A warehouse operator moves wheeled carts between picking and dispatch. It runs and repairs its own fleet. It needs a low, battery-powered automatic tug that follows a floor tape, drives under a cart, couples to it and tows it in either direction.

Carts are 1,000 mm long, so both ends of the tug stay within reach for stopping and operation. Floors are indoor concrete, dusty in places. When empty, the tug must leave its parking bay sideways. A dead tug must roll away by hand.

The maker is a plate and machining shop. It has no large press tools, and its chassis must go together on a plain welding table.

| Need | Target or limit |
|---|---|
| Volume | 200 a year |
| Towed mass, on the cart's own casters | 1,000 kg |
| Loaded speed on straights | at least 40 m/min |
| Tightest curve | 1 m radius |
| Dock ramp, full cart | 3° |
| Floor hollows | 8 mm |
| Tug length; mass | at most 1,850 mm; 200 kg |
| Cart's side rails | 430 mm apart inside, lower edge 275 mm above floor |
| Cart's underside; width between casters | 350 mm above floor; 560 mm |
| Cart's coupling plate | 150 mm wide, 15 mm thick, underside 305 mm above floor |
| Slots in that plate | two on the centreline, 474 mm apart, each 40 mm along by 50 mm across |
| Couple or release | within 1.5 s |
| Stop for an obstacle, full cart, level floor | within 1 m |
| Stop buttons, bumpers, person detection | ISO 13849-1, PL d |
| Running time, moving half of it | 6 h |
| Battery, changed by one person | at most 25 kg |
| Exchange of a drive assembly | 2 h, one fitter |

## Design

**What the cart asks for**

I take rolling resistance as 2.5% of weight and a start at 0.2 m/s². My mass budget is 150 kg, but the pieces add up to about 170 kg, so I calculate with 170. Cart and tug then need 1,170 × (0.245 + 0.2) = 520 N on the level. A 3° ramp adds 1,170 × 9.81 × 0.052 = 600 N, about 1,120 N in all.

At a friction of 0.6, the ramp would need 1,870 N on driven wheels. The whole tug weighs 1,670 N. I therefore design for level floors and report the ramp as a shortfall.

**Two driven units, with the battery between them**

One pair of driven wheels in the middle would be simpler. It would take the battery's place, and it couldn't move the body sideways without steering. I put a two-wheel unit at each end, 776 mm apart, each able to swivel ±90°. Four casters keep the body upright.

The battery slides out sideways, so the deck stays screwed down. Its bay also rules out a single central tow pin. Two pins, 474 mm apart, match the cart's slots. Either one must take the full pull.

**Keeping grip on an uneven floor**

Four springs press each unit down with 89 N each. With about 22 kg of unit weight, the wheels carry 356 + 220 = 575 N per unit. Grip is 2 × 575 × 0.6 = 690 N. With both units drooped 10 mm it is still about 620 N, above the 520 N needed.

The springs are long and soft for this reason: 132 mm free and 71 mm fitted. Stiffer ones would lose more force in a hollow. Each wheel pair also rocks freely by ±3°. A rigid pair could pull only twice the grip of its lighter wheel.

Four 20 mm rods in 80 mm ball bushings guide each unit. The pull of 345 N acts 214 mm below the middle of the bushings. That gives 345 × 0.214 / 4 = 18 N·m per rod, or about 24 MPa.

**Fitting the motors between the wheels**

A 200 W gearmotor with brake is 186 mm long. Two in line need 372 mm, but the unit is only 300 mm over its wheels. I place one ahead of the axle and one behind, each driving its wheel through a 36:54 gear pair. With the 20:1 gearhead the ratio is 30:1.

Each wheel gets 0.64 × 30 × 0.85 = 16 N·m. It needs 520 / 4 × 0.075 = 9.8 N·m. A motor speed of 3,000 rpm gives 100 rpm on a 150 mm wheel, or 47 m/min.

Steering needs no motor of its own. The two wheels run at different speeds, and an encoder geared 3:1 to the swivel post reads the angle. The post turns in two 6008 bearings. It is hollow, so the motor and sensor cables rise through its middle.

**A pin that waits for its slot**

A motor that pushes the pin up would stall against the plate whenever the slot was out of line. Here a spring raises the pin and a crank only presses it down. A blocked pin waits, then jumps in. The spring gives 114 N down and 58 N up. The crank offers 10 N·m / 26 mm = 385 N at mid-stroke. A half turn at 30 rpm takes 1 s.

The pin is 35 mm in diameter and leaves 5 mm of play in the direction of travel. Raised, it reaches 337 mm, 17 mm above the coupling plate. I design it for 1,050 N, about 1.5 times the grip. The load acts 35 mm above the bush, so the hollow pin sees 1,050 × 35 / 3,820 mm³ = 10 MPa. Fit and wear set its size. It is 42CrMo4, induction hardened and ground. A polyurethane washer ends the jump.

Six rollers, 422 mm over their treads, centre the cart's rails with 4 mm of play each side. The slots have 7.5 mm each side, so side forces go to the rollers.

**Changing the battery without tipping**

A 48 V, 40 Ah pack holds 1,920 Wh and weighs 22 kg. With its drawer it is about 26 kg, or 259 N. Pulled out 380 mm, it hangs 250 mm outside the casters and tips with 65 N·m. The weight left on the casters resists with only about 34 N·m. Two sprung legs therefore swing down beside the tray and lock past centre. The sill folds them again.

**A body from flat plate**

At 200 a year, laser-cut S235 suits the chassis. The side walls are 4.76 mm thick. Tabs on the main cross plates stand in slots of one wall, and the other wall is laid on top, so the plates place themselves on a plain table. The threads in rails and pin members are cut after welding.

Posts, housings and axles are turned from C45. The drive gears are hobbed from 16MnCr5 and case hardened. Only the tyres and gear guards are moulded: 800 of each a year, from small moulds. Motors, bearings, ball bushings, casters, slides, sensors and switchgear are bought.

**Cables and stopping**

Motor and tape sensor cables leave the post, run in a loose loop under the bridge that carries the ball bushings, and enter the nose through an oval duct. Cables between the two ends follow the side walls. Each lid's cables loop under its hinges.

Stop buttons, bumpers and scanners act on a safety relay, which removes drive torque and closes the brakes. The grip gives 690 / 1,170 = 0.59 m/s². From 0.785 m/s that takes 0.52 m, plus 0.16 m for 0.2 s of response and 0.065 m from scanner to bumper: 0.75 m.

**Assembly and repair**

The chassis is welded, tapped and coated. The pin units go in, then the complete drive units rise from below onto four M6 screws each. Casters, electrics, lids, drawer, deck and rollers follow. To move a dead tug, a socket through the deck runs a nut at each end down 25 mm and lifts the wheels 15 mm.

Under a cart the holes in the deck are covered, and the pins stand in its slots. A 24 V service pack, not in the model yet, therefore goes with the tug. The fitter opens each lid 80°, which leaves about 25 mm to the cart's end, and moves the pin motor's plug from the control board to the pack. The pack turns the crank half a turn, counted by the motor's encoder. That takes at most 114 N × 26 mm = 3 N·m of the motor's 10 N·m. At bottom centre the spring can't turn the crank back, so the pin stays down without power. With the plugs back and the lids shut, the cart can be rolled off.

**Check against the brief**

- Towing 1,000 kg on the level: met by calculation on clean concrete, 690 N of grip against 520 N. Below a friction of about 0.45 the wheels slip at the start, so dusty places are to be tested; if they slip there, the start must be softened: 0.1 m/s² needs only 0.35.
- Speed: met, 47 m/min against 40.
- 1 m curve: met only at 0.4 m/s or less with a full cart. That gives 160 N sideways; a caster lifts at about 275 N.
- 3° ramp with a full cart: missed. About 550 kg is the limit there at a friction of 0.6, and about 370 kg at 0.45. At a sharp foot of the ramp one unit needs about 12 mm of droop and has 10, so the droop must grow first. Downhill, a full cart leaves 690 − 600 = 90 N of grip for braking, so no tape may cross the ramp until a loaded test there has passed. The buyer must first answer: can its carts be held to 370 kg on it, or may the tug exceed 200 kg?
- Hollows: met, 10 mm of droop for 8 mm.
- Length: met, 1,675 of 1,850 mm. Each end, with its stop button, reaches about 340 mm beyond the cart.
- Mass: met by estimate at about 170 of 200 kg, though over my budget; to be weighed.
- Cart fit: met. Width is 422 mm between rails 430 mm apart, and height 297 mm with the pins down, below the underside at 350 mm; the lowered pins stand at 287 mm under the coupling plate at 305 mm.
- Coupling: met, 1 s of 1.5 s with the slot in line; release takes the same half turn, with the pull off the pin.
- Stopping: 0.75 m of 1 m calculated, or 0.92 m at a friction of 0.45; to be tested.
- PL d: the circuit for buttons and bumpers is laid out for Cat. 3 PL d, to be validated. Person detection misses it, because the scanners have no safety rating. Before release, safety laser scanners rated PL d must replace them, at a higher price and with larger slots in the noses: small ones are about 80 mm high, and the slots take 70 mm. The single limit switch on each pin that turns off their side fields while no cart is hitched must give way to a two-channel signal, also to PL d. The model still has the unrated scanners, their 70 mm slots and the single limit switch on each pin.
- Running time: about 8 h at an assumed mean of 240 W; to be tested.
- Battery: met clear of a cart, 22 of 25 kg; under one, the cart's rail is in the way of lifting it out, so the tug must leave the cart first.
- Sideways travel: met when empty, with both units swivelled 90°; it can't take a full cart sideways. Bumpers and stop fields cover only the ends, so scanners or edges rated PL d must be added to guard the sides before release.
- Rolling a dead tug: met, 15 mm of wheel lift; under a cart, the service pack first lowers the pins, with 10 N·m against the 3 N·m needed. If a pin motor has failed as well, it is missed there: the cart must be unloaded and lifted more than 32 mm to clear the pin. That stays open until the crank gets a hand release within reach under a cart.
- Drive exchange in 2 h: to be tested.

design.py (build123d, millimetres) builds the pieces and their assembly, and ends with product, the parts list, where each made piece names the folder of its shop programs. Its other words: bodies: what moves as one, the first standing still; joins: how the copies of a body hold; joints: a tree, each at 0 in the pose drawn; stops: copies that meet at the end of a range; couples: gears, screws, belts and cables; followers: pushed along until they touch; rolls: how it runs on the floor; springs: their two ends; cables: drawn only; order: each copy with the way it comes from, and how far; show: about six seconds of the product at work; along: threaded on before the wire is fixed; carries: the load of its use; yearly: how many are made in a year; spec: the ratings, loads, sizes and flows of such a product; drives: what moves each axis; tools: tool points with their payload. Part 1 of 4:

FILE: design.py
"""Bidirectional tunnel towing AGV: a welded body on two sprung, swivelling twin-wheel drive units and four casters, with two lifting tow pins."""
import math

from build123d import *


# ---------------------------------------------------------------- stock and standards
T2, T3, T5, T6, T8, T13, T16 = 1.9, 3.04, 4.76, 6.35, 7.94, 12.7, 15.88  # sheet and plate as stocked
CLEAR = {3: 3.4, 4: 4.5, 5: 5.5, 6: 6.6, 8: 9}  # ISO 273, medium
PITCH = {3: 0.5, 4: 0.7, 5: 0.8, 6: 1, 8: 1.25}
WELD_NUT = {4: (9, 3.5, 0.55), 5: (10, 4, 0.6)}  # DIN 929: across flats, height, pilot
NUT_HOLE = {4: 6, 5: 7}
SINK = 2.24  # ISO 10642 head, in diameters
UP, DOWN, AHEAD, BACK, LEFT, RIGHT = (0, 0, 1), (0, 0, -1), (1, 0, 0), (-1, 0, 0), (0, 1, 0), (0, -1, 0)

# ---------------------------------------------------------------- body (sizes of the +x end; the other end is the same, turned round)
HALF_W, DECK_Z, SKIRT_Z = 200, 280, 35
IN_W = HALF_W - T5
STEP_X, NOSE_Z, CHIN_Z = 504, 245, 125
CORNER_X, TIP_X, TIP_Y = 748, 805, 83
SLOT_X, TOE_X, SHELF_BACK_Z, SHELF_FRONT_Z = 735, 810, 63, 53
CHIN_HORN_X, CHIN_HORN_W = 710, 10
ARCH_X, ARCH_FOOT, ARCH_TOP, ARCH_Z = 361, 116, 77, 119
DOOR_HALF, DOOR_Z0, DOOR_Z1, SEAM = 143, 45, 246, 1
DECK_X, DECK_GAP = STEP_X - T5, 0.6
RAIL_W, RAIL_Z = 22, DECK_Z - T3 - T8
RAIL_Y = IN_W - RAIL_W
ROLLER_X, ROLLER_Y, ROLLER_D, ROLLER_H, ROLLER_GAP = 487, 187, 48, 14, 1.5
ROLLER_FOOT, ROLLER_GROOVE = 4.5, (29.4, 1.3)  # groove for a DIN 472 ring
DECK_SCREW_X, BAY_SCREW_X = 245, 156
SWIVEL_X, ACCESS_D = 388, 30
WALL_SCREW_DX, WALL_SCREW_Z = 65, 238
PIN_X, PIN_D, PIN_PROUD, COLLAR_D, COLLAR_PCD = 237, 35, 6, 78, 62
BAY_X, BAY_FLOOR_Z, BAY_FLANGE_X = DOOR_HALF + SEAM, DOOR_Z0 - SEAM - T3, 172  # the floor is flush with the door's sill
TENON, TENON_PLAY, LEAST_SLOT = 20, 0.2, 3.4  # tabs place the cross plates on the plain wall, and are welded and ground flush there; the door wall is laid on them
FLOOR_TENON_XS, MEMBER_TENON_XS, END_TENON_ZS, BAY_TENON_XS, BAY_TENON_YS = (590, 705), (-28, 28), (198, 254), (-100, 100), (-130, 130)
WELL_X, WELL_Z, FLOOR_Z = 564, 179, 102
FLOOR_TOP, STEP_TOP = FLOOR_Z + T6, WELL_Z + T3
RUN_Y, RUN_BAY_Z, RUN_END_Z, RUN_HOLE = 168, 250, 223, 28  # cable ways
DUCT_Z, DUCT_W, DUCT_H = 200, 76, 26
FLOOR_HOLE_X, FLOOR_HOLE_D = 716, 18
SOUNDER_Z, SOUNDER_D, SOUNDER_HOLE = 178, 64, 50.5
NOTCH_Y, NOTCH_Z = 47, 84
SCANNER_X, SCANNER_Z, SCANNER_W, SCANNER_H = 772, 52 + T3, 60, 66
SCANNER_SCREW_Y, SCANNER_LEAD_Z, BRACKET_SCREW_Z, BRACKET_SCREW_Y = 20, 76, 94, 28
EDGE_DEPTH, EDGE_H, EDGE_Z = 26, 24, 42
EDGE_SCREW_YS, EDGE_LEAD_Y = (-170, -70, 70, 170), 34

# ---------------------------------------------------------------- lids and panels
HINGE_X, HINGE_Y, HINGE_SIZE, HINGE_HOLE, HINGE_LEAF = 534, 133, 40, 13, 4
LID = [(HINGE_X + SEAM, -183), (731, -183), (787, -76), (787, 76), (731, 183), (HINGE_X + SEAM, 183)]
LID_SCREWS = [(721, -175), (779, -68), (779, 68), (721, 175)]
LID_OPENS = (113.2, 122.3)  # until they lean on the guide rollers
LEDGE_OUT, LEDGE_IN, LEDGE_X, LEDGE_Y, LEDGE_HINGE_XS = 9, 14, 706, 176, (527, 541)
LID_Z, GASKET_T = NOSE_Z - T2, 1.6  # the shut lid squeezes its gasket to 1.14
MAIN_BACK, REAR_BACK = 574, 602  # the edge of each panel that faces the deck
PANEL, PANEL_SCREW_Y, PANEL_SCREW_IN = [(708, 173), (747, 95)], 163, 14
RISER_H, RISER_INSET = 10, 2
WELL, WELL_IN = [(696, 155), (735, 77)], 10  # the opening under a panel
PANEL_Z = NOSE_Z + RISER_H + T2
HANDLE_X, HANDLE_Y, HANDLE_H = 766, 49, 36
BUTTON_HOLE = 22.4  # IEC 60947-5-1
MAIN_SCREEN, MAIN_BEZEL, MAIN_CUT, MAIN_GLASS, MAIN_BAND = (638, 0), (102, 128), (93, 119), (54, 95), 64
REAR_SCREEN, REAR_BEZEL, REAR_CUT, REAR_GLASS = (680, 0), (82, 82), (68, 68), (62, 66)  # DIN 43700 cut-out
MAIN_KEYS = {"stop": (680, -128), "red": (714, -64), "green": (714, 64), "white": (685, 99), "yellow": (603, 99)}
REAR_KEYS = {"stop": (682, -134), "red": (711, -80), "green": (649, -80), "yellow": (649, 80), "antenna": (711, 80)}
ROCKER, ROCKER_CUT = (598, -125), (22, 30)
BREAKER, BREAKER_CUT, BREAKER_W, BREAKER_TOP = (645, 143), (53, 22), 18, 4
BREAKER_H, TOP_HAT, TOP_HAT_SUNK, TOP_HAT_HOLES = 64, (35, 7.5, 1), 5, 25  # EN 60715 rail
BREAKER_WEB, BREAKER_STUDS = 16, [(-10, -15), (10, -15)]
BREAKER_NOSE, BREAKER_SEAL, BREAKER_SEAL_Y, BREAKER_SEAL_T, BREAKER_SEAL_GRIP = 45, (59, 27), -1.5, 3, 0.15  # the nose squeezes each side of the seal by 13%

# ---------------------------------------------------------------- door and battery drawer
PULL_Z, PULL_SIZE, PULL_CUT, PULL_HOLES = 176, (110, 72), (88, 52), (98, 60)
LATCH_Z, LATCH_SIZE, LATCH_HOLE = 88, (48, 56), 22.4
CAM_Y, CAM_REACH, CAM_T, CAM_HUB, CAM_PLAY = -175, 52, 5, 34, 0.8
SLIDE_T, SLIDE_WEB, SLIDE_Z, SLIDE_Y, SLIDE_L, SLIDE_STROKE, SLIDE_SCREW_YS = 12.7, 5, 95, -10, 350, 380, (-120, 120)
TRAY_X, TRAY_Z0, TRAY_Z1, TRAY_BACK = BAY_X - SLIDE_T, 52, 122, 166
BATTERY, BATTERY_EARS, BATTERY_GRIP_X, CHARGE_AT = (246, 296, 188), (180, 312), 85, (60, -122)
POLE_PITCH, POLE_D, POLE_L, PILOT_PITCH, PILOT_D, PILOT_L = 24, 6, 10, 44, 5, 14  # pins of the drawer's connector
LEG_Y, LEG_Z, LEG_PLAY, LEG_PIVOT = -132, 63, 0.4, (7, 4)  # drop legs on DIN 923 shoulder screws
LEG_WHEEL, LEG_FLOOR_GAP, LEG_PAST = (24, 7), 4, 14  # a wheel swings through dead centre 4 off the floor, and on by 14 degrees to its stop, where the load locks it
LEG_L = LEG_Z - LEG_WHEEL[0] / 2 - LEG_FLOOR_GAP
LEG_WHEEL_AT = (LEG_L * math.sin(math.radians(LEG_PAST)), -LEG_L * math.cos(math.radians(LEG_PAST)))
LEG_SWING = round(LEG_PAST + math.degrees(math.acos((LEG_Z - LEG_WHEEL[0] / 2 - BAY_FLOOR_Z - T3) / LEG_L)), 1)  # from where the wheel lies on the bay's floor
LEG_STOP_AT, LEG_HOOK_AT, TRAY_HOOK_AT = (13.5, 4.5), (11.5, -11), (65, -1)  # stop and spring anchors, from the pivot of a leg that stands
LEG_COIL, HOOK_OUT, HOOK_D, HOOK_GROOVE = (0.6, 5, 45), 7.2, 3.5, 2  # wire, outside and free length: it pulls 9 N on a folded leg, and holds one that stands on its stop with 50 N mm
PLUG_Z, PLATE_Y, PLATE_H, FUSE_X, FUSE_H, EAR_DX = 205, 178, 50, -85, 15, 33
READER_DX, READER_HOLE_Y = 36, 172

# ---------------------------------------------------------------- drive unit, about its swivel axis
WHEEL_D, WHEEL_W, TRACK, RIM_D = 150, 40, 260, 136
AXLE_Z, AXLE_D, SPACER_L = WHEEL_D / 2, 20, 12
WHEEL_BEARING, SWIVEL_BEARING, ROLLER_BEARING = (20, 47, 14), (40, 68, 15), (12, 28, 8)  # 6204, 6008, 6001
WHEEL_SEAT, SWIVEL_SEAT, ROLLER_BORE = WHEEL_BEARING[1] - 0.015, SWIVEL_BEARING[1] - 0.015, ROLLER_BEARING[1] - 0.08  # M7; tighter in acetal
MODULE, PINION_TEETH, GEAR_TEETH, GEAR_W, GEAR_BORE, GEAR_PCD, BACKLASH = 2, 36, 54, 16, 60, 80, 0.16
MOTOR_X = MODULE * (PINION_TEETH + GEAR_TEETH) / 2
GEAR_TIP, PINION_TIP = MODULE * (GEAR_TEETH + 2), MODULE * (PINION_TEETH + 2)
MOTOR_SQ, GEARHEAD_L, STATOR_L, BRAKE_L, BRAKE_D = 60, 78, 48, 60, 54
MOTOR_PILOT, MOTOR_PCD, SHAFT_D, KEY_W = 40, 52, 14, 5
CHEEK_X, CHEEK_OUT, CHEEK_END = 134, 85, 47
CHEEK_HALF = [(20, -61, 20), (CHEEK_X, -CHEEK_END, 1), (CHEEK_X, CHEEK_END, 4), (70, 63, 20)]
CHEEK_IN = CHEEK_OUT - T6
HUB_Y, HUB_STEP = (TRACK - WHEEL_W) / 2, 4
GEAR_Y = HUB_Y - HUB_STEP - GEAR_W
PINION_Y = GEAR_Y - 0.5
BEARING_YS = (CHEEK_OUT + SPACER_L, CHEEK_OUT + 2 * SPACER_L + WHEEL_BEARING[2])
AXLE_END = BEARING_YS[1] + WHEEL_BEARING[2]
GUARD_H, GUARD_WALL, GUARD_ROOM, GUARD_GAP, GUARD_DOME, GUARD_DRAFT = HUB_Y - CHEEK_OUT - 1, 2, 2, 0.7, (13, 6.5), 1
GUARD_SCREWS, GUARD_EAR, GUARD_EAR_T = [(-38, 55), (62, 55), (123, -34)], 12, 3
GUARD_CORNER = GUARD_WALL / 2  # radius inside each corner; outside it is one wall more
WEB_X, WEB_Z0, WEB_Z1 = 25.3, 28, 80
TAPE, TAPE_Z, TAPE_SCREW_Y, TAPE_FEET = (18, 190, 40), 47, 50, 3
ROCK_Z, ROCK_D, ROCK_BUSH, ROCK_FLAT, ROCK = 46, 16, 22, 22, 3  # the bogie rocks freely between its stops, so each wheel has half of its 575 N
ACCESS_BORE = 20
CLIP_GROOVE, CLIP_T = 12, 1.3  # DIN 6799
POST_D, POST_Z0, POST_SHOULDER, POST_Z1, POST_BORE = 50, 30, 120, 177, 25
WAY_W, WAY_Z1, FLAT_Z = 22, 112, 62
LINER_BORE, LINER_L, LINER_FLANGE = 22, 63, (34, 4)
WAY_Z0 = ROCK_Z + (AXLE_Z - AXLE_D / 2 - ROCK_Z) / math.cos(math.radians(ROCK)) - POST_D / 2 * math.tan(math.radians(ROCK))
STOP_Z, STOP_D, STOP_HOLE, STOP_L, BUFFER_D, SWIVEL = 110, 10, 9.98, 28, 14, 90
BEARING_GAP = 8
UPPER_BEARING_Z = POST_SHOULDER + SWIVEL_BEARING[2] + BEARING_GAP
HOUSING_D, HOUSING_Z0, SKIRT_TOP, FLANGE_D, FLANGE_T, SPIGOT_D, HOUSING_PCD = 84, 105, 118, 110, 8, 80, 96
CARRIER_D, CARRIER_W, CARRIER_Z = 182, 144, 146
CARRIER_TOP = CARRIER_Z + T13
ANGLE_TEETH, ENCODER_TEETH, ANGLE_W, ANGLE_HUB, ANGLE_BACKLASH = 81, 27, 6, 2, 0.1
ANGLE_Z = UPPER_BEARING_Z + SWIVEL_BEARING[2] + ANGLE_HUB
ENCODER_X, ENCODER_POSTS, ENCODER_RISE, ENCODER_PCD = -(ANGLE_TEETH + ENCODER_TEETH) / 2, [(-77, -16), (-77, 16)], 18, 26
ENCODER_Z, ENCODER_D, ENCODER_L, ENCODER_LEAD = CARRIER_TOP + ENCODER_RISE + T2, 36, 45, (10, 5)
ROD_D, ROD_L, ROD_PITCH, ROD_SEAT = 20, 106, 100, 4
BUSHING_D, BUSHING_L, BUSHING_SQ, BUSHING_T, BUSHING_PCD, BUSHING_SUNK = 32, 80, 42, 8, 43, 5.1  # LMKP20LUU
DROOP, LIFT = 10, 15
HEAD_RISE, HEAD_POST_Y, HEAD_W = 50, 62, 40
HEAD_Z = CARRIER_TOP + HEAD_RISE
BRIDGE_Z, BRIDGE_HALF, TONGUE_HALF, TONGUE_Y = HEAD_Z + T6 + LIFT, 76, 50, IN_W - 0.5
BRIDGE_TOP = BRIDGE_Z + T8
BRIDGE_SCREW_X, BRIDGE_SCREW_Y, SEAT_HALF, SEAT_Z0, SEAT_Z1, SEAT_PLAY, SEAT_LEAD = 30, 186.5, 74, 227, 257, 0.2, 3
RING_X, RING_Y, RING_Z, RING_BORE = 39, 145, 207, 30  # rings that carry the slack of the cables
JACK_D, JACK_L, JACK_FLATS, JACK_HEAD, JACK_NUT = 8, 55, 13, 5.3, (17.9, 2, 9.4)  # the nut: flange, its thickness, height; it is turned with a deep socket through the hole in the deck
COIL = dict(wire=3, outer=41, active_coils=10, free_length=132, fitted_length=round(BRIDGE_Z - CARRIER_TOP, 2))  # soft and long: 89 N as drawn, 74 N at full droop

# ---------------------------------------------------------------- tow pin unit, about the pin's axis
STROKE, CAM_D, CAM_W, CAM_Y0 = 50, 16, 11, 28
PIN_BUFFER_D, PIN_BUFFER_T = 48, 5  # a soft washer on the foot stops a pin that jumps into a coupler
THROW = STROKE / 2 + 1  # at top centre the roller stands clear of the foot, so that the buffer alone takes the blow
MEMBER_HALF, MEMBER_Z = 45, RAIL_Z - T8
RIB_HALF, RIB_FLAT, RIB_H, RIB_END = 150, 60, 42, 20
COLLAR_TOP, COLLAR_NECK, PIN_BUSH, PIN_BUSH_L, WIPER = DECK_Z + 1, 50, 39, 35, (43, 4)
PIN_L, PIN_BORE, PIN_BORE_L, PIN_PCD = 100, 19, 90, 28
FOOT_TOP = COLLAR_TOP + PIN_PROUD - PIN_L
FOOT_HALF, TAB_W, TAB_Y = 33, 12, -57
CRANK_Z = FOOT_TOP + CAM_D / 2 + THROW
CRANK_Y, CRANK_BORE, CRANK_HUB, CRANK_KEY_W = CAM_Y0 + CAM_W + 1, 10, 12, 3
CRANK_KEYWAY_TO = CRANK_BORE / 2 + 1.4  # DIN 6885
HAT_Z, HAT_HALF, HAT_YS, HAT_BRIM, HAT_SCREW_X, HAT_SCREW_Y = 175, 38, (-42 - T5, CAM_Y0 + 30 + T5), 97, 29, 85
GEARMOTOR_PCD, GEARMOTOR_PILOT = 35, 25
SWITCH, SWITCH_GAP, SWITCH_TIP, SWITCH_HOLES, SWITCH_LEAD = (11, 29, 8), 1, 4, (10, 20), 22
SWITCH_X = TAB_W / 2 + SWITCH_GAP + SWITCH[0] / 2
SWITCH_ZS = ((FOOT_TOP - T6 + 1, 1), (FOOT_TOP + STROKE - 1, -1))  # at each end of the stroke the tab's edge is 1 past the middle of a face; and the way the case points
SWITCH_SCREW_ZS = [z + s * d for z, s in SWITCH_ZS for d in SWITCH_HOLES]
GUIDE_D, GUIDE_L = 12.7, 92
PIN_COIL = dict(wire=2, outer=17.5, active_coils=38, free_length=199, fitted_length=round(FOOT_TOP + PIN_BORE_L - HAT_Z - T5, 2))  # 114 N down, 58 N up

# ---------------------------------------------------------------- casters and electrics
CASTER_X, CASTER_Y, CASTER_HOLES, CASTER_D, CASTER_TRAIL, CASTER_PLATE = 650, 130, 60, 75, 25, 4
DRIVER_X, DRIVER_Y, DRIVER_EAR, DRIVER_H = 648, 122, 55, 34
BOX_X, BOX_Y, BOX_EAR, BOX_SCREW_X, CONVERTER_H, RADIO_H = 535, 100, 45, 546, 32, 30
CONTACTOR, CONTACTOR_BACK, CONTACTOR_STUD, CONTACTOR_EAR = (81, 37, 34), 37, (15, 18), 27  # with its studs; from its screws to its back; length and pitch of the studs
STUD_BOOT_D, PRECHARGE_PINS = 16, (-4, 3)  # the precharger's two power leads, from the middle of its socket
RELAY, RELAY_STEPS, RELAY_PLUG, RELAY_RAIL_L = (100, 45, 115), ((38, 78), (26, 96)), (10, 40, 12), 52  # across its rail, along it, and out from it; it lies on the step, on an upright rail
TERMINAL, TERMINAL_ENTRY, BLADE_FUSE, END_STOP = (74, 8.2, 42), 27, (19, 5, 12), (49, 5, 33)
TERMINALS, TERMINAL_X, TERMINAL_Y, TERMINAL_RAIL_L = ("minus 1", "fuse 1", "fuse 2", "minus 2", "minus 3", "fuse 3"), 753, -70, 62  # a row on the chin plate, under the front lid
RELAY_RAIL_Z, CHIN_TOP = STEP_TOP + RELAY_RAIL_L / 2 + 1, CHIN_Z + T3
SIDE_BOX, SIDE_BOX_Y, SIDE_BOX_EAR, SIDE_BOX_SCREW_Y, SIDE_BOX_PLUG = (86, 30, 34), 177, 50, 169, 30  # precharger and brake choppers, beside the drivers
BOARD_X, BOARD, BOARD_HOLES, BOARD_T, BOARD_RISE = 637, (130, 140), (120, 130), 1.6, 10
BOARD_Z = FLOOR_TOP + BOARD_RISE
TIE_X, LOOP_Z = 562, 226
BOTH_LOOPS = {"screen": (0, 28), "keys": (70, 42)}  # y of each lid cable on the lid, and on the body
LOOPS = ({"stop": (-100, -72), **BOTH_LOOPS, "breaker in": (150, 112), "breaker out": (-18, -56), "rocker": (-146, -113)}, {"stop": (-16, -43), **BOTH_LOOPS, "antenna": (122, 96)})
PLUG_PITCH, PLUG_H = 19, 6
PLUGS = {  # keyed sockets on the control board, from its middle
    **{n: (-57, (k - 2.5) * PLUG_PITCH) for k, n in enumerate(("pin up", "pin down", "tape A", "tape B", "encoder"))}, "pin motor": (-57, 48),
    "stop": (57, -48), "sounder": (57, -29), "edge": (57, -12), "scanner": (57, 11), "keys": (57, 40),
    "link": (-40, -62), "safety": (-5, -62), "driver A": (36, -62),
    "supply": (-40, 62), "screen": (-15, 62), "serial": (10, 62), "driver B": (36, 62),
}


# ================================================================ helpers
def grid(dx, dy, x=0.0, y=0.0):
    return [(x + i * dx / 2, y + j * dy / 2) for i in (-1, 1) for j in (-1, 1)]


def ring(pcd, count, start=0.0):
    return [(pcd / 2 * math.cos(a), pcd / 2 * math.sin(a)) for a in (math.radians(start + 360 * k / count) for k in range(count))]


def at(point, way=UP):
    """A place whose z axis points along way."""
    return Plane(point, x_dir=LEFT if way[0] else AHEAD, z_dir=way).location


def ch(x, y, size=0.5):
    """A chamfered corner of an outline; (x, y, r) is a rounded one."""
    return (x, y, 0, size)


def corners(points):
    """Each corner of a closed outline as (where it begins, where it ends, the middle of its arc or None)."""
    found = []
    for k, p in enumerate(points):
        c, a, b = (Vector(*q[:2]) for q in (p, points[k - 1], points[(k + 1) % len(points)]))
        u, v = (a - c).normalized(), (b - c).normalized()
        half = math.radians(u.get_angle(v)) / 2
        radius = p[2] if len(p) > 2 else 0
        back = p[3] if len(p) > 3 else radius / math.tan(half)
        found.append((c + u * back, c + v * back, c + (u + v).normalized() * (radius / math.sin(half) - radius) if radius else None))
    return found


def outline(points):
    found, edges = corners(points), []
    for (a, b, middle), (c, _, _) in zip(found, found[1:] + found[:1]):
        if (b - a).length > 1e-6:
            edges.append(Edge.make_three_point_arc(a, middle, b) if middle else Edge.make_line(a, b))
        if (c - b).length > 1e-6:
            edges.append(Edge.make_line(b, c))
    return Face(Wire(edges))


def beside(points, d, closed=True):
    """The line that runs d to the left of the given one."""
    p = [Vector(*q[:2]) for q in points]
    n = [(b - a).normalized().rotate(Axis.Z, 90) for a, b in zip(p, p[1:] + p[:1])]
    pairs = zip(n[-1:] + n, n) if closed else zip(n[:1] + n[:-1], n[:-1] + n[-2:-1])
    return [tuple(q + (a + b) * (d / (1 + a.dot(b))))[:2] for q, (a, b) in zip(p, pairs)]


def hexagon(back, half):
    """An outline with a straight back edge, from its corners on +y."""
    half = [(back, half[0][1]), *half]
    return [(x, -y) for x, y in half] + half[::-1]


def panel_screws(back):
    return [(x, s * y) for x, y in ((back + PANEL_SCREW_IN, PANEL_SCREW_Y), (700, PANEL_SCREW_Y), (729, 107)) for s in (-1, 1)]


def eased(points, r):
    return [(*p[:2], r) for p in points]


def mortise(length, t):
    """The slot for a tab of that length on a plate t thick."""
    return length + TENON_PLAY, max(t + TENON_PLAY, LEAST_SLOT)


def folded(points, t, r):
    """Section of a bent plate: one face runs through the points, the metal lies to its left, r is the inside radius."""
    left = [(b[0] - a[0]) * (c[1] - b[1]) > (b[1] - a[1]) * (c[0] - b[0]) for a, b, c in zip(points, points[1:], points[2:])]
    near = [(*p, k) for p, k in zip(points, [0, *(r + t * s for s in left), 0])]
    far = [(*p, k) for p, k in zip(beside(points, t, False), [0, *(r + t * (not s) for s in left), 0])]
    return outline(near + far[::-1])


def teeth(module, count, backlash):
    """Involute spur gear, 20 degrees, with a tooth on +x."""
    pitch, angle = module * count / 2, math.radians(20)
    base, root, tip = pitch * math.cos(angle), pitch - 1.25 * module, pitch + module
    involute = lambda a: math.tan(a) - a
    half = lambda r: (math.pi * module - backlash) / (4 * pitch) + involute(angle) - involute(math.acos(min(base / r, 1)))
    polar = lambda r, a: Vector(r * math.cos(a), r * math.sin(a))
    flank, step, edges = (root, pitch - 0.1 * module, tip), 2 * math.pi / count, []
    for k in range(count):
        rise, fall = ([polar(r, k * step + s * half(r)) for r in flank] for s in (-1, 1))
        edges += [Edge.make_three_point_arc(*rise), Edge.make_line(rise[2], fall[2]), Edge.make_three_point_arc(*fall[::-1]), Edge.make_line(fall[0], polar(root, (k + 1) * step - half(root)))]
    return Face(Wire(edges))


def tube(bore, outer, length, edge=0.3):
    return [ch(bore / 2, 0, edge), ch(outer / 2, 0, edge), ch(outer / 2, length, edge), ch(bore / 2, length, edge)]


def section(points):
    """Half section of a round piece, (radius, z), ready to revolve."""
    return Plane.XZ * outline(points)


BASE = (Align.CENTER, Align.CENTER, Align.MIN)
TOP = (Align.CENTER, Align.CENTER, Align.MAX)
DECK_SCREWS = [*grid(2 * DECK_SCREW_X, 2 * ROLLER_Y), *((s * x, 0) for x in (BAY_SCREW_X, ROLLER_X) for s in (-1, 1))]
WALL_SCREWS = [(s * SWIVEL_X + k * WALL_SCREW_DX, WALL_SCREW_Z) for s in (-1, 1) for k in (-1, 1)]
ROLLERS = [(i * ROLLER_X, j * ROLLER_Y) for i in (-1, 0, 1) for j in (-1, 1)]
NOSE = [(CORNER_X, -IN_W), (TIP_X, -TIP_Y), (TIP_X, TIP_Y), (CORNER_X, IN_W)]
NOSE_RIM = [NOSE[0], *eased(NOSE[1:3], 2 * T3), NOSE[3]]
LEDGE_WAY = eased(hexagon(LEDGE_HINGE_XS[1], [(LEDGE_X - 10, LEDGE_Y), (LEDGE_X, LID[-1][1] - LEDGE_IN), *beside(LID, LEDGE_IN)[4:2:-1]]), 4)
HINGE_SCREWS = [[(HINGE_X + side * HINGE_HOLE, s * HINGE_Y + k * HINGE_HOLE) for s in (-1, 1) for k in (-1, 1)] for side in (-1, 1)]
HANDLE_SCREWS = [(HANDLE_X, s * HANDLE_Y) for s in (-1, 1)]
CASTER_SCREWS = [p for s in (-1, 1) for p in grid(CASTER_HOLES, CASTER_HOLES, CASTER_X, s * CASTER_Y)]
DRIVER_SCREWS = grid(2 * DRIVER_EAR, 2 * DRIVER_Y, DRIVER_X)
BOX_SCREWS = [(BOX_SCREW_X, BOX_Y + s * BOX_EAR) for s in (-1, 1)]
CONTACTOR_SCREWS = [(BOX_SCREW_X, s * CONTACTOR_EAR - BOX_Y) for s in (-1, 1)]
RAIL_SCREWS = [(0, s * TOP_HAT_HOLES / 2) for s in (-1, 1)]
RELAY_RAIL_SCREWS = [(-BOX_Y, RELAY_RAIL_Z + z) for _, z in RAIL_SCREWS]
SIDE_BOX_SCREWS = grid(2 * SIDE_BOX_EAR, 2 * SIDE_BOX_SCREW_Y, DRIVER_X)
BOARD_SCREWS = grid(*BOARD_HOLES, BOARD_X)
COLLAR_SCREWS = ring(COLLAR_PCD, 4, 45)
HAT_SCREWS = grid(2 * HAT_SCREW_X, 2 * HAT_SCREW_Y)
PLATE_SCREWS = [(x + s * EAR_DX, 0) for x in (0, FUSE_X) for s in (-1, 1)]
RODS = grid(ROD_PITCH, ROD_PITCH)
BUSHING_SCREWS = [(x + i, y + j) for x, y in RODS for i, j in ring(BUSHING_PCD, 4, 45)]
HEAD_POSTS = [(0, -HEAD_POST_Y), (0, HEAD_POST_Y)]
BRIDGE_SCREWS, RINGS = grid(2 * BRIDGE_SCREW_X, 2 * BRIDGE_SCREW_Y), grid(2 * RING_X, 2 * RING_Y)
MOTOR_SCREWS = ring(MOTOR_PCD, 4, 45)


# ================================================================ welded chassis
def make_wall(door=False):
    """Side wall, drawn lying: x along the body, y up."""
    half = [(ARCH_X - ARCH_FOOT, SKIRT_Z), (ARCH_X - ARCH_TOP, ARCH_Z, 5), (ARCH_X + ARCH_TOP, ARCH_Z, 5), (ARCH_X + ARCH_FOOT, SKIRT_Z),
            (TOE_X, SKIRT_Z), (TOE_X, SHELF_FRONT_Z, 2 * T3), (SLOT_X, SHELF_BACK_Z, T3), (SLOT_X, CHIN_Z, T3), (CORNER_X, CHIN_Z), (CORNER_X, NOSE_Z), (STEP_X, DECK_Z)]
    with BuildPart() as wall:
        with BuildSketch():
            add(outline(half + [(-p[0], *p[1:]) for p in half[::-1]]))
            if door:
                with Locations((0, (DOOR_Z0 + DOOR_Z1) / 2)):
                    RectangleRounded(2 * BAY_X, DOOR_Z1 - DOOR_Z0 + 2 * SEAM, 3, mode=Mode.SUBTRACT)
            else:  # this wall lies on the welding table, and the cross plates stand in its slots
                with Locations(*[(x, BAY_FLOOR_Z + T3 / 2) for x in BAY_TENON_XS]):
                    Rectangle(*mortise(TENON, T3), mode=Mode.SUBTRACT)
                for s in (-1, 1):
                    with Locations(*[(s * x, FLOOR_Z + T6 / 2) for x in FLOOR_TENON_XS]):
                        Rectangle(*mortise(TENON, T6), mode=Mode.SUBTRACT)
                    with Locations(*[(s * PIN_X + x, MEMBER_Z + T8 / 2) for x in MEMBER_TENON_XS]):
                        Rectangle(*mortise(TENON, T8), mode=Mode.SUBTRACT)
                    with Locations(*[(s * (DECK_X + T5 / 2), z) for z in END_TENON_ZS]):
                        Rectangle(*mortise(TENON, T5), rotation=90, mode=Mode.SUBTRACT)
        extrude(amount=T5)
        with Locations(*[(x, y, T5) for x, y in WALL_SCREWS]):
            CounterSinkHole(CLEAR[5] / 2, SINK * 5 / 2, counter_sink_angle=90)
    return wall.part


def make_door_wall():
    return make_wall(door=True)


def make_plain_wall():
    return make_wall()


def make_deck_rail():
    with BuildPart() as rail:
        with BuildSketch():
            Rectangle(2 * DECK_X, RAIL_W, align=(Align.CENTER, Align.MIN))
            with Locations((0, ROLLER_Y - RAIL_Y)):
                with GridLocations(ROLLER_X, 0, 3, 1):
                    Circle(8 / 2, mode=Mode.SUBTRACT)
                with GridLocations(2 * DECK_SCREW_X, 0, 2, 1):
                    Circle(4 / 2, mode=Mode.SUBTRACT)
            with Locations(*[(s * SWIVEL_X + k * BRIDGE_SCREW_X, BRIDGE_SCREW_Y - RAIL_Y) for s in (-1, 1) for k in (-1, 1)]):
                Circle(7 / 2, mode=Mode.SUBTRACT)  # way for the tap to the bridge seats
        extrude(amount=T8)
    return rail.part


def make_end_rail():
    with BuildPart() as rail:
        with BuildSketch():
            Rectangle(RAIL_W, 2 * RAIL_Y, align=(Align.MAX, Align.CENTER))
            with Locations((ROLLER_X - DECK_X, 0)):
                Circle(4 / 2, mode=Mode.SUBTRACT)
        extrude(amount=T8)
    return rail.part


def make_pin_member():
    with BuildPart() as member:
        with BuildSketch():
            Rectangle(2 * MEMBER_HALF, 2 * IN_W)
            with Locations(*[(x, IN_W) for x in MEMBER_TENON_XS]):
                Rectangle(TENON, 2 * T5)
            Circle(COLLAR_NECK / 2 + 0.2, mode=Mode.SUBTRACT)
            with Locations(*COLLAR_SCREWS, *HAT_SCREWS):
                Circle(6 / 2, mode=Mode.SUBTRACT)
        extrude(amount=T8)
    return member.part


def make_pin_rib():
    """Drawn lying, from its top edge. One along each side makes the pin member a channel."""
    half = [(RIB_FLAT, -RIB_H, 20), (RIB_HALF, -RIB_END, 3), (RIB_HALF, 0)]
    with BuildPart() as rib:
        extrude(outline(half + [(-p[0], *p[1:]) for p in half[::-1]]), T5, dir=UP)
    return rib.part


def make_bridge_seat():
    """Drawn lying: x along the body, y up. The wall screws place it for welding; its notch takes a tongue of the bridge, which comes from below."""
    notch = TONGUE_HALF + SEAT_PLAY
    half = [(notch, BRIDGE_TOP), ch(notch, SEAT_Z0, SEAT_LEAD), (SEAT_HALF, SEAT_Z0, 3), (SEAT_HALF, SEAT_Z1, 10)]
    with BuildPart() as seat:
        with BuildSketch():
            add(outline(half + [(-p[0], *p[1:]) for p in half[::-1]]))
            with Locations(*[(s * WALL_SCREW_DX, WALL_SCREW_Z) for s in (-1, 1)]):
                Circle(5 / 2, mode=Mode.SUBTRACT)
        extrude(amount=T16)
        with Locations(*[at((s * BRIDGE_SCREW_X, SEAT_Z1, IN_W - BRIDGE_SCREW_Y), LEFT) for s in (-1, 1)]):
            Hole(6 / 2)
    return seat.part


def make_bay_bulkhead():
    top = DECK_Z - T3
    with BuildPart() as bulkhead:
        extrude(Plane.XZ * folded([(BAY_FLANGE_X - BAY_X, top), (0, top), (0, BAY_FLOOR_Z + T3)], T3, T3), IN_W, both=True)
        with Locations(*[(0, s * IN_W, RAIL_Z) for s in (-1, 1)]):
            Box(80, 2 * RAIL_W + 2, 20, align=BASE, mode=Mode.SUBTRACT)
        with BuildSketch(Plane.YZ):
            with Locations(*[(s * RUN_Y, RUN_BAY_Z) for s in (-1, 1)]):
                Circle(RUN_HOLE / 2)
            with Locations(*[(y, SLIDE_Z) for y in SLIDE_SCREW_YS]):
                Circle(CLEAR[4] / 2)
            with Locations(*[(s * (PLATE_Y + T5 / 2), PLUG_Z) for s in (-1, 1)]):
                Rectangle(*mortise(TENON, T5), rotation=90)
        extrude(amount=T3, mode=Mode.SUBTRACT)
        with Locations(*[(0, y, BAY_FLOOR_Z) for y in BAY_TENON_YS]):
            Box(T3, TENON, T3, align=(Align.MIN, Align.CENTER, Align.MIN))
        with Locations((BAY_SCREW_X - BAY_X, 0, top)):
            Hole(NUT_HOLE[4] / 2, T3)
    return bulkhead.part


def make_bay_floor():
    with BuildPart() as floor:
        with BuildSketch():
            Rectangle(2 * (BAY_X + 9), 2 * IN_W)
            with Locations(*[(x, IN_W) for x in BAY_TENON_XS]):
                Rectangle(TENON, 2 * T5)
            with Locations(*[(s * (BAY_X + T3 / 2), y) for s in (-1, 1) for y in BAY_TENON_YS]):
                Rectangle(*mortise(TENON, T3), rotation=90, mode=Mode.SUBTRACT)
            with Locations((0, CAM_Y)):
                RectangleRounded(76, CAM_T + 2 * CAM_PLAY, 1.5, mode=Mode.SUBTRACT)  # keeper for the latch
            with GridLocations(150, 0, 2, 1):
                RectangleRounded(50, 270, 15, mode=Mode.SUBTRACT)
            with GridLocations(2 * READER_DX, 0, 2, 1):
                Circle(3 / 2, mode=Mode.SUBTRACT)
            with Locations((0, READER_HOLE_Y)):
                Circle(RUN_HOLE / 2, mode=Mode.SUBTRACT)
        extrude(amount=T3)
    return floor.part


def make_socket_plate():
    with BuildPart() as plate:
        with BuildSketch():
            Rectangle(2 * BAY_X, PLATE_H)
            Rectangle(2 * (BAY_X + T3), TENON)
            with Locations(*PLATE_SCREWS):
                Circle(4 / 2, mode=Mode.SUBTRACT)
        extrude(amount=T5)
    return plate.part


def make_end_bulkhead():
    """Drawn lying: x across the body, y up. Its top is the step between deck and nose."""
    with BuildPart() as bulkhead:
        with BuildSketch():
            with Locations((0, WELL_Z)):
                Rectangle(2 * IN_W, DECK_Z - WELL_Z, align=(Align.CENTER, Align.MIN))
            with Locations(*[(IN_W, z) for z in END_TENON_ZS]):
                Rectangle(2 * T5, TENON)
            with Locations(*[(s * RUN_Y, RUN_END_Z) for s in (-1, 1)]):
                Circle(RUN_HOLE / 2, mode=Mode.SUBTRACT)
            with Locations((0, DUCT_Z)):
                SlotOverall(DUCT_W, DUCT_H, mode=Mode.SUBTRACT)
            with Locations(*RELAY_RAIL_SCREWS):
                Circle(4 / 2, mode=Mode.SUBTRACT)  # for the safety relay's rail
        extrude(amount=T5)
    return bulkhead.part


def make_well_cover():
    with BuildPart() as cover:
        extrude(Plane.XZ * folded([(STEP_X, WELL_Z), (WELL_X, WELL_Z), (WELL_X, FLOOR_TOP)], T3, T3), IN_W, both=True)
        for points, d in ((BOX_SCREWS, 3), (CONTACTOR_SCREWS, 4)):
            with Locations(*[(x, y, STEP_TOP) for x, y in points]):
                Hole(d / 2, T3)
    return cover.part


def make_caster_floor():
    with BuildPart() as floor:
        with BuildSketch():
            with Locations((WELL_X - 1, 0)):
                Rectangle(SLOT_X - T3 - WELL_X + 1, 2 * IN_W, align=(Align.MIN, Align.CENTER))
            with Locations(*[(x, IN_W) for x in FLOOR_TENON_XS]):
                Rectangle(TENON, 2 * T5)
            for points, d in ((CASTER_SCREWS, 6), (DRIVER_SCREWS + SIDE_BOX_SCREWS, 4), (BOARD_SCREWS, 3), ([(FLOOR_HOLE_X, 0)], FLOOR_HOLE_D)):
                with Locations(*points):
                    Circle(d / 2, mode=Mode.SUBTRACT)
        extrude(amount=T6)
    return floor.part


def make_bumper_carrier():
    """Back wall of the scanner's slot, the sloping shelf and the flange for the safety edge."""
    with BuildPart() as carrier:
        extrude(Plane.XZ * folded([(TOE_X, SKIRT_Z), (TOE_X, SHELF_FRONT_Z), (SLOT_X, SHELF_BACK_Z), (SLOT_X, CHIN_Z)], T3, T3), IN_W, both=True)
        with Locations((SCANNER_X, 0, 0)):
            Box(100, 2 * NOTCH_Y, NOTCH_Z, align=BASE, mode=Mode.SUBTRACT)
        with Locations(*[at((TOE_X, y, EDGE_Z - 1), AHEAD) for y in EDGE_SCREW_YS]):
            Hole(CLEAR[4] / 2, T3)
        with Locations(*[at((SLOT_X, s * BRACKET_SCREW_Y, BRACKET_SCREW_Z), AHEAD) for s in (-1, 1)]):
            Hole(CLEAR[3] / 2, T3)
    return carrier.part


def make_chin_plate():
    horn = [(CHIN_HORN_X, IN_W), (CHIN_HORN_X, IN_W - CHIN_HORN_W), (SLOT_X - T3, IN_W - 2 * CHIN_HORN_W)]  # it lengthens the seam to the wall
    with BuildPart() as plate:
        with BuildSketch():
            add(outline([*[(x, -y) for x, y in horn[::-1]], *NOSE_RIM, *horn]))
            with Locations(*[(TERMINAL_X + x, TERMINAL_Y) for _, x in RAIL_SCREWS]):
                Circle(4 / 2, mode=Mode.SUBTRACT)  # for the terminals' rail
        extrude(amount=T3)
    return plate.part


def make_nose_face():
    with BuildPart() as face:
        extrude(folded(NOSE, T3, T3), NOSE_Z - CHIN_Z - 2 * T3, dir=UP)
        with Locations(at((TIP_X, 0, SOUNDER_Z - CHIN_Z - T3), AHEAD)):
            Hole(SOUNDER_HOLE / 2, T3)
    return face.part


def make_nose_top():
    with BuildPart() as top:
        with BuildSketch():
            add(outline([(STEP_X, -IN_W), *NOSE_RIM, (STEP_X, IN_W)]))
            add(outline(eased([(HINGE_X - SEAM, y) if x < WELL_X else (x, y) for x, y in beside(LID, -SEAM)], 4)), mode=Mode.SUBTRACT)
            with Locations(*HINGE_SCREWS[0]):
                Circle(NUT_HOLE[4] / 2, mode=Mode.SUBTRACT)
        extrude(amount=T3)
    return top.part


def make_lid_ledge():
    """It runs all round, under the lid's seam."""
    with BuildPart() as ledge:
        with BuildSketch():
            add(outline(eased([(max(x, LEDGE_HINGE_XS[0]), y) for x, y in beside(LID, -LEDGE_OUT)], 4)))
            add(outline(LEDGE_WAY), mode=Mode.SUBTRACT)
            with Locations(*LID_SCREWS):
                Circle(4 / 2, mode=Mode.SUBTRACT)
        extrude(amount=T5)
    return ledge.part


def make_lid_gasket():
    with BuildPart() as gasket:
        with BuildSketch():
            add(outline(eased(LID, 3)))
            add(outline(LEDGE_WAY), mode=Mode.SUBTRACT)
            with Locations(*LID_SCREWS):
                Circle(CLEAR[4] / 2, mode=Mode.SUBTRACT)
        extrude(amount=GASKET_T)
    return gasket.part


# ================================================================ covers
def make_deck():
    with BuildPart() as deck:
        with BuildSketch():
            RectangleRounded(2 * (DECK_X - DECK_GAP), 2 * (IN_W - DECK_GAP), 2)
            with GridLocations(2 * PIN_X, 0, 2, 1):
                Circle(COLLAR_D / 2 + DECK_GAP, mode=Mode.SUBTRACT)
            with GridLocations(2 * SWIVEL_X, 0, 2, 1):
                Circle(ACCESS_D / 2, mode=Mode.SUBTRACT)
            with Locations(*ROLLERS):
                Circle(CLEAR[8] / 2, mode=Mode.SUBTRACT)
        extrude(amount=T3)
        with Locations(*[(x, y, T3) for x, y in DECK_SCREWS]):
            CounterSinkHole(CLEAR[4] / 2, SINK * 4 / 2, counter_sink_angle=90)
    return deck.part


def make_lid(back):
    with BuildPart() as lid:
        with BuildSketch():
            add(outline(eased(LID, 3)))
            add(outline(eased(hexagon(back + WELL_IN, WELL), 3)), mode=Mode.SUBTRACT)
            for points, d in ((LID_SCREWS, CLEAR[4]), (HINGE_SCREWS[1], NUT_HOLE[4]), (panel_screws(back), 3), (HANDLE_SCREWS, NUT_HOLE[5])):
                with Locations(*points):
                    Circle(d / 2, mode=Mode.SUBTRACT)
        extrude(amount=T2)
    return lid.part


def make_main_lid():
    return make_lid(MAIN_BACK)


def make_rear_lid():
    return make_lid(REAR_BACK)


def make_riser(back):
    with BuildPart() as riser:
        with BuildSketch():
            add(outline(eased(beside(hexagon(back, PANEL), RISER_INSET), 3)))
            add(outline(eased(hexagon(back + WELL_IN, WELL), 3)), mode=Mode.SUBTRACT)
            with Locations(*panel_screws(back)):
                Circle(CLEAR[3] / 2, mode=Mode.SUBTRACT)
        extrude(amount=RISER_H)
    return riser.part


def make_main_riser():
    return make_riser(MAIN_BACK)


def make_rear_riser():
    return make_riser(REAR_BACK)


def make_panel(back, keys, windows):
    with BuildPart() as panel:
        with BuildSketch():
            add(outline(eased(hexagon(back, PANEL), 4)))
            with Locations(*panel_screws(back)):
                Circle(CLEAR[3] / 2, mode=Mode.SUBTRACT)
            with Locations(*keys.values()):
                Circle(BUTTON_HOLE / 2, mode=Mode.SUBTRACT)
            for middle, size in windows:
                with Locations(middle):
                    RectangleRounded(*size, 1, mode=Mode.SUBTRACT)
        extrude(amount=T2)
    return panel.part


def make_main_panel():
    return make_panel(MAIN_BACK, MAIN_KEYS, [(MAIN_SCREEN, MAIN_CUT), (ROCKER, ROCKER_CUT), (BREAKER, BREAKER_CUT)])


def make_rear_panel():
    return make_panel(REAR_BACK, REAR_KEYS, [(REAR_SCREEN, REAR_CUT)])


def make_breaker_bracket():
    drop = BREAKER_TOP - T2 + BREAKER_H - TOP_HAT_SUNK + TOP_HAT[1]
    with BuildPart() as bracket:
        extrude(Plane.YZ * folded([(BREAKER_WEB + BREAKER_W / 2, -drop), (0, -drop), (0, 0), (-24, 0)], T2, T2), 20, both=True)
        with Locations(*BREAKER_STUDS):
            Hole(CLEAR[4] / 2, T2)
    return bracket.part


def make_breaker_seal():
    """Stuck under the panel, it hugs the breaker's nose and shuts the gap round it."""
    with BuildPart() as seal:
        with BuildSketch():
            with Locations((0, BREAKER_SEAL_Y)):
                RectangleRounded(*BREAKER_SEAL, 2)
            with Locations((0, -BREAKER_SEAL_GRIP * BREAKER_SEAL_Y)):
                Rectangle(*[nose - BREAKER_SEAL_GRIP * (outer - nose) for nose, outer in zip((BREAKER_NOSE, BREAKER_W), BREAKER_SEAL)], mode=Mode.SUBTRACT)
        extrude(amount=BREAKER_SEAL_T)
    return seal.part


def make_scanner_bracket():
    with BuildPart() as bracket:
        extrude(Plane.XZ * folded([(0, BRACKET_SCREW_Z + 8), (0, SCANNER_Z - T3), (TIP_X - SLOT_X + 1, SCANNER_Z - T3)], T3, T3), NOTCH_Y - SEAM, both=True)
        with Locations(*[at((0, s * BRACKET_SCREW_Y, BRACKET_SCREW_Z), AHEAD) for s in (-1, 1)]):
            Hole(3 / 2, T3)
        with Locations(at((0, 0, SCANNER_LEAD_Z), AHEAD)):
            Hole(14 / 2, T3)
        with Locations(*[(SCANNER_X - SLOT_X, s * SCANNER_SCREW_Y, SCANNER_Z) for s in (-1, 1)]):
            Hole(CLEAR[4] / 2, T3)
    return bracket.part


def make_door():
    with BuildPart() as door:
        with BuildSketch():
            with Locations((0, (DOOR_Z0 + DOOR_Z1) / 2)):
                RectangleRounded(2 * DOOR_HALF, DOOR_Z1 - DOOR_Z0, 2)
            with Locations((0, PULL_Z)):
                RectangleRounded(*PULL_CUT, 3, mode=Mode.SUBTRACT)
                with Locations(*grid(*PULL_HOLES)):
                    Circle(NUT_HOLE[4] / 2, mode=Mode.SUBTRACT)
            with Locations((0, LATCH_Z)):
                Circle(LATCH_HOLE / 2, mode=Mode.SUBTRACT)
        extrude(amount=T3)
    return door.part


def make_battery_tray():
    front = T3 - HALF_W
    with BuildPart() as tray:
        extrude(Plane.XZ.offset(-front) * folded([(-TRAY_X, TRAY_Z1), (-TRAY_X, TRAY_Z0), (TRAY_X, TRAY_Z0), (TRAY_X, TRAY_Z1)], T3, T3), TRAY_BACK - front, dir=LEFT)
        with BuildSketch(Plane.XY.offset(TRAY_Z0)):
            with Locations((0, front)):
                RectangleRounded(2 * CAM_REACH + 8, 58, 6)  # room for the latch's cam
            RectangleRounded(150, 240, 20)
            with Locations(*grid(*BATTERY_EARS)):
                Circle(NUT_HOLE[5] / 2)
        extrude(amount=T3, mode=Mode.SUBTRACT)
        with Locations(*[at((0, y, SLIDE_Z), AHEAD) for y in SLIDE_SCREW_YS]):
            Hole(CLEAR[4] / 2, BAY_X)
        for (y, z), d in (((0, 0), 5), (LEG_STOP_AT, 4), (TRAY_HOOK_AT, 3)):
            with Locations(at((0, LEG_Y + y, LEG_Z + z), AHEAD)):
                Hole(d / 2, BAY_X)
    return tray.part


def make_drop_leg():
    """Drawn standing, about its pivot: x into the body, y up. Its spring swings it down as the drawer comes out, until its heel meets the stop screw; the sill slides along its straight edge and folds it again."""
    (wheel_x, wheel_y), heel, boss, foot = LEG_WHEEL_AT, LEG_STOP_AT[1] - CAP_HEAD[4] / 2, 8.5, 6.5
    with BuildPart() as leg:
        with BuildSketch():
            add(outline([(-boss, boss, 7), (-boss, -4, 10), (wheel_x - foot, wheel_y - foot, 6), (wheel_x + foot, wheel_y - foot, 6), (wheel_x + foot, heel, 2), (boss, heel, 1), (boss, boss, 5)]))
            Circle(LEG_PIVOT[0] / 2 + 0.1, mode=Mode.SUBTRACT)
            for place, d in ((LEG_WHEEL_AT, 5), (LEG_HOOK_AT, 3)):
                with Locations(place):
                    Circle(d / 2, mode=Mode.SUBTRACT)
        extrude(amount=T3)
    return leg.part


ROLLER_SEAT = ROLLER_FOOT + ROLLER_BEARING[2] - ROLLER_GAP

GUIDE_ROLLER = [ch(ROLLER_BORE / 2, 0), (ROLLER_D / 2, 0, 3), (ROLLER_D / 2, ROLLER_H, 3), ch(9, ROLLER_H), (9, ROLLER_SEAT), (ROLLER_BORE / 2, ROLLER_SEAT)]
ROLLER_GROOVE_ZS = (ROLLER_FOOT - ROLLER_GAP - ROLLER_GROOVE[1], ROLLER_FOOT - ROLLER_GAP)
ROLLER_BUSH = [(4.2, 0), ch(8, 0, 0.3), ch(8, ROLLER_FOOT, 0.3), (ROLLER_BEARING[0] / 2, ROLLER_FOOT), ch(ROLLER_BEARING[0] / 2, ROLLER_FOOT + ROLLER_BEARING[2] - 0.2), (4.2, ROLLER_FOOT + ROLLER_BEARING[2] - 0.2)]


def make_round(profile):
    with BuildPart() as piece:
        revolve(section(profile), Axis.Z)
    return piece.part


def make_guide_roller():
    with BuildPart() as roller:
        revolve(section(GUIDE_ROLLER), Axis.Z)
        with Locations((0, 0, ROLLER_GROOVE_ZS[0])):
            Cylinder(ROLLER_GROOVE[0] / 2, ROLLER_GROOVE[1], align=BASE, mode=Mode.SUBTRACT)
    return roller.part


def make_roller_bush():
    return make_round(ROLLER_BUSH)


# ================================================================ bogie
def make_bogie_cheek():
    """Drawn lying, about the axle: x along the bogie, y up. It carries one gearmotor and shuts its gear guard; the other gearmotor goes in through its window."""
    with BuildPart() as cheek:
        with BuildSketch():
            add(outline(CHEEK_HALF + [(-x, y, r) for x, y, r in CHEEK_HALF[::-1]]))
            Circle(AXLE_D / 2, mode=Mode.SUBTRACT)
            with Locations((-MOTOR_X, 0)):
                RectangleRounded(MOTOR_SQ + 2, MOTOR_SQ + 2, 5, mode=Mode.SUBTRACT)
            with Locations((MOTOR_X, 0)):
                Circle(MOTOR_PILOT / 2, mode=Mode.SUBTRACT)
                with Locations(*MOTOR_SCREWS):
                    Circle(CLEAR[5] / 2, mode=Mode.SUBTRACT)
            with Locations(*GUARD_SCREWS):
                Circle(4 / 2, mode=Mode.SUBTRACT)
        extrude(amount=T6)
    return cheek.part


def make_bogie_web():
    with BuildPart() as web:
        with BuildSketch():
            with Locations((0, (WEB_Z0 + WEB_Z1) / 2 - ROCK_Z)):
                Rectangle(2 * CHEEK_IN, WEB_Z1 - WEB_Z0)
            Circle(ROCK_D / 2, mode=Mode.SUBTRACT)
        extrude(amount=T8)
    return web.part


def make_bogie_end():
    with BuildPart() as end:
        with BuildSketch():
            Rectangle(2 * CHEEK_IN, TAPE[2] - 4)
            with GridLocations(2 * TAPE_SCREW_Y, 0, 2, 1):
                Circle(4 / 2, mode=Mode.SUBTRACT)
            with Locations((0, ROCK_Z - TAPE_Z)):
                Circle(ACCESS_BORE / 2, mode=Mode.SUBTRACT)  # way for drill, reamer and rock pin
        extrude(amount=T5)
    return end.part


def guard_body(wall):
    """The room round wheel gear, pinion and pinion screw, grown by wall; the cheek's face is z = 0."""
    big, small = (tip / 2 + GUARD_ROOM + wall for tip in (GEAR_TIP, PINION_TIP))
    lean = math.acos((big - small) / MOTOR_X)
    half = [(x + r * math.cos(lean), r * math.sin(lean)) for x, r in ((MOTOR_X, small), (0, big))]
    height, edge, root = GUARD_H - GUARD_WALL + wall, GUARD_CORNER + wall, GUARD_CORNER + GUARD_WALL - wall
    with BuildPart() as body:
        with BuildSketch():
            with BuildLine():
                Line(*half)
                ThreePointArc(half[1], (-big, 0), (half[1][0], -half[1][1]))
                Line(*[(x, -y) for x, y in half[::-1]])
                ThreePointArc((half[0][0], -half[0][1]), (MOTOR_X + small, 0), half[0])
            make_face()
        extrude(amount=height, taper=GUARD_DRAFT)
        fillet(body.edges().group_by(Axis.Z)[-1], edge)
        with BuildSketch(Plane.XY.offset(height)):
            with Locations((MOTOR_X, 0)):
                Circle(GUARD_DOME[0] - GUARD_WALL + wall)
        extrude(amount=GUARD_DOME[1], taper=GUARD_DRAFT)
        fillet(body.faces().filter_by(Plane.XY).sort_by(Axis.Z)[-2].inner_wires()[0].edges(), root)
        fillet(body.edges().group_by(Axis.Z)[-1], edge)
    return body.part


def make_gear_guard():
    """A greased case round both gears, about the axle: x along the bogie, y down. The hub's shoulder and face shut its mouth as a labyrinth."""
    outside, inside = guard_body(GUARD_WALL), guard_body(0)
    with BuildPart() as guard:
        with BuildSketch():
            for x, y in GUARD_SCREWS:
                reach = Vector(x - (MOTOR_X if x > MOTOR_X / 2 else 0), -y)
                with Locations((x, -y)):
                    with Locations(Rot(0, 0, math.degrees(math.atan2(reach.Y, reach.X)))):
                        Circle(GUARD_EAR / 2)
                        Rectangle(2 * GUARD_EAR, GUARD_EAR, align=(Align.MAX, Align.CENTER))
                    Circle(CLEAR[4] / 2, mode=Mode.SUBTRACT)
        extrude(amount=GUARD_EAR_T)
        fillet([e for ear in guard.faces().group_by(Axis.Z)[-1] for e in ear.outer_wire().edges()], GUARD_CORNER)
        add(outside)
        fillet([e for e in guard.edges(Select.NEW) if (e @ 0.5).Z > 0.1], GUARD_CORNER)
        add(inside, mode=Mode.SUBTRACT)
        Hole(GEAR_TIP / 2 + GUARD_GAP)
    return guard.part


def tapped_rod(d, length, thread, depth, both=True, tip=0.5):
    """Half section of a rod with a tapped hole in one end or both."""
    r, t = d / 2, thread / 2
    return [(0, depth), (t, depth), (t, 0), ch(r, 0), ch(r, length, tip), *([(t, length), (t, length - depth), (0, length - depth)] if both else [(0, length)])]


AXLE_SHORT = 0.5  # at each end, so that the screws clamp the bearings on a welded frame of any width in tolerance
AXLE = tapped_rod(AXLE_D - 0.02, 2 * (AXLE_END - AXLE_SHORT), 8, 24)
AXLE_SPACER = tube(AXLE_D + 0.2, 27, SPACER_L)
HUB_SEATS = [y - HUB_Y for y in (BEARING_YS[0] + WHEEL_BEARING[2], BEARING_YS[1], AXLE_END)]
HUB_NOSE = GEAR_Y - HUB_Y + 1
WHEEL_HUB = [ch(WHEEL_SEAT / 2, HUB_NOSE), ch(GEAR_BORE / 2 - 0.015, HUB_NOSE), (GEAR_BORE / 2 - 0.015, -HUB_STEP), ch(GEAR_TIP / 2, -HUB_STEP), (GEAR_TIP / 2, 0), ch(RIM_D / 2 - 0.5, 0), ch(RIM_D / 2 - 0.5, WHEEL_W),
             ch(61, WHEEL_W), (61, HUB_SEATS[2], 2), ch(WHEEL_SEAT / 2, HUB_SEATS[2]), (WHEEL_SEAT / 2, HUB_SEATS[1]), (20, HUB_SEATS[1]), (20, HUB_SEATS[0]), (WHEEL_SEAT / 2, HUB_SEATS[0])]
TYRE = [(RIM_D / 2 - 0.5, 0.5), (WHEEL_D / 2 - 0.3, 0.5, 3), (WHEEL_D / 2, WHEEL_W / 2), (WHEEL_D / 2 - 0.3, WHEEL_W - 0.5, 3), (RIM_D / 2 - 0.5, WHEEL_W - 0.5)]
WHEEL_GEAR = tube(GEAR_BORE, GEAR_TIP, GEAR_W, 0.5)
PINION = tube(SHAFT_D, PINION_TIP, GEAR_W, 0.5)
KEYWAY_TO = SHAFT_D / 2 + 2.3  # DIN 6885
CLIP_X = WEB_X + T8 + 0.5
ROCK_PIN_END = CLIP_X + CLIP_T + 4
ROCK_PIN = [(0, -ROCK_PIN_END), ch(ROCK_D / 2 - 0.02, -ROCK_PIN_END, 1),
            *[(r, s * z) for s in (-1, 1) for r, z in [(ROCK_D / 2 - 0.02, CLIP_X), (CLIP_GROOVE / 2, CLIP_X), (CLIP_GROOVE / 2, CLIP_X + CLIP_T + 0.05), (ROCK_D / 2 - 0.02, CLIP_X + CLIP_T + 0.05)][::s]],
            ch(ROCK_D / 2 - 0.02, ROCK_PIN_END, 1), (0, ROCK_PIN_END)]


def make_axle():
    return make_round(AXLE)


def make_axle_spacer():
    return make_round(AXLE_SPACER)


def make_wheel_hub():
    with BuildPart() as hub:
        revolve(section(WHEEL_HUB), Axis.Z)
        with PolarLocations(GEAR_PCD / 2, 4):
            Hole(6 / 2)
    return hub.part


def make_tyre():
    return make_round(TYRE)


def make_wheel_gear():
    with BuildPart() as gear:
        revolve(section(WHEEL_GEAR), Axis.Z)
        extrude(teeth(MODULE, GEAR_TEETH, BACKLASH), GEAR_W, dir=UP, mode=Mode.INTERSECT)
        with PolarLocations(GEAR_PCD / 2, 4):
            Hole(CLEAR[6] / 2)
    return gear.part


def make_pinion():
    with BuildPart() as pinion:
        revolve(section(PINION), Axis.Z)
        extrude(teeth(MODULE, PINION_TEETH, BACKLASH), GEAR_W, dir=UP, mode=Mode.INTERSECT)
        Box(KEYWAY_TO, KEY_W, GEAR_W, align=(Align.MIN, Align.CENTER, Align.MIN), mode=Mode.SUBTRACT)
    return pinion.part


def make_rock_pin():
    return make_round(ROCK_PIN)


# ================================================================ swivel and suspension
NUT_Z = ANGLE_Z + ANGLE_W
KEY_Z, KEY_L, KEY_SEAT = NUT_Z - 7, 7, 3
FLAT_CUTTER = 15.875
SWIVEL_POST = [(0, POST_Z0), ch(POST_D / 2, POST_Z0, 1), ch(POST_D / 2, POST_SHOULDER), (SWIVEL_BEARING[0] / 2, POST_SHOULDER), ch(SWIVEL_BEARING[0] / 2, POST_Z1, 1), ch(POST_BORE / 2, POST_Z1, 2),
               (POST_BORE / 2, WAY_Z1 - 16), (0, WAY_Z1 - 16)]
SWIVEL_HOUSING = [ch(SWIVEL_SEAT / 2, HOUSING_Z0, 1), ch(HOUSING_D / 2, HOUSING_Z0), (HOUSING_D / 2, CARRIER_Z - FLANGE_T), ch(FLANGE_D / 2, CARRIER_Z - FLANGE_T), ch(FLANGE_D / 2, CARRIER_Z), (SPIGOT_D / 2 - 0.015, CARRIER_Z),
                  ch(SPIGOT_D / 2 - 0.015, CARRIER_TOP - 0.7), ch(SWIVEL_SEAT / 2, CARRIER_TOP - 0.7), (SWIVEL_SEAT / 2, UPPER_BEARING_Z), (31, UPPER_BEARING_Z), (31, UPPER_BEARING_Z - BEARING_GAP), (SWIVEL_SEAT / 2, UPPER_BEARING_Z - BEARING_GAP)]
SWIVEL_SPACER = tube(SWIVEL_BEARING[0] + 0.2, 47, BEARING_GAP)
ANGLE_GEAR = [ch(SWIVEL_BEARING[0] / 2 + 0.02, -ANGLE_HUB), (POST_D / 2, -ANGLE_HUB), (POST_D / 2, 0), ch(ANGLE_TEETH / 2 + 1, 0, 0.3), ch(ANGLE_TEETH / 2 + 1, ANGLE_W, 0.3), ch(SWIVEL_BEARING[0] / 2 + 0.02, ANGLE_W)]
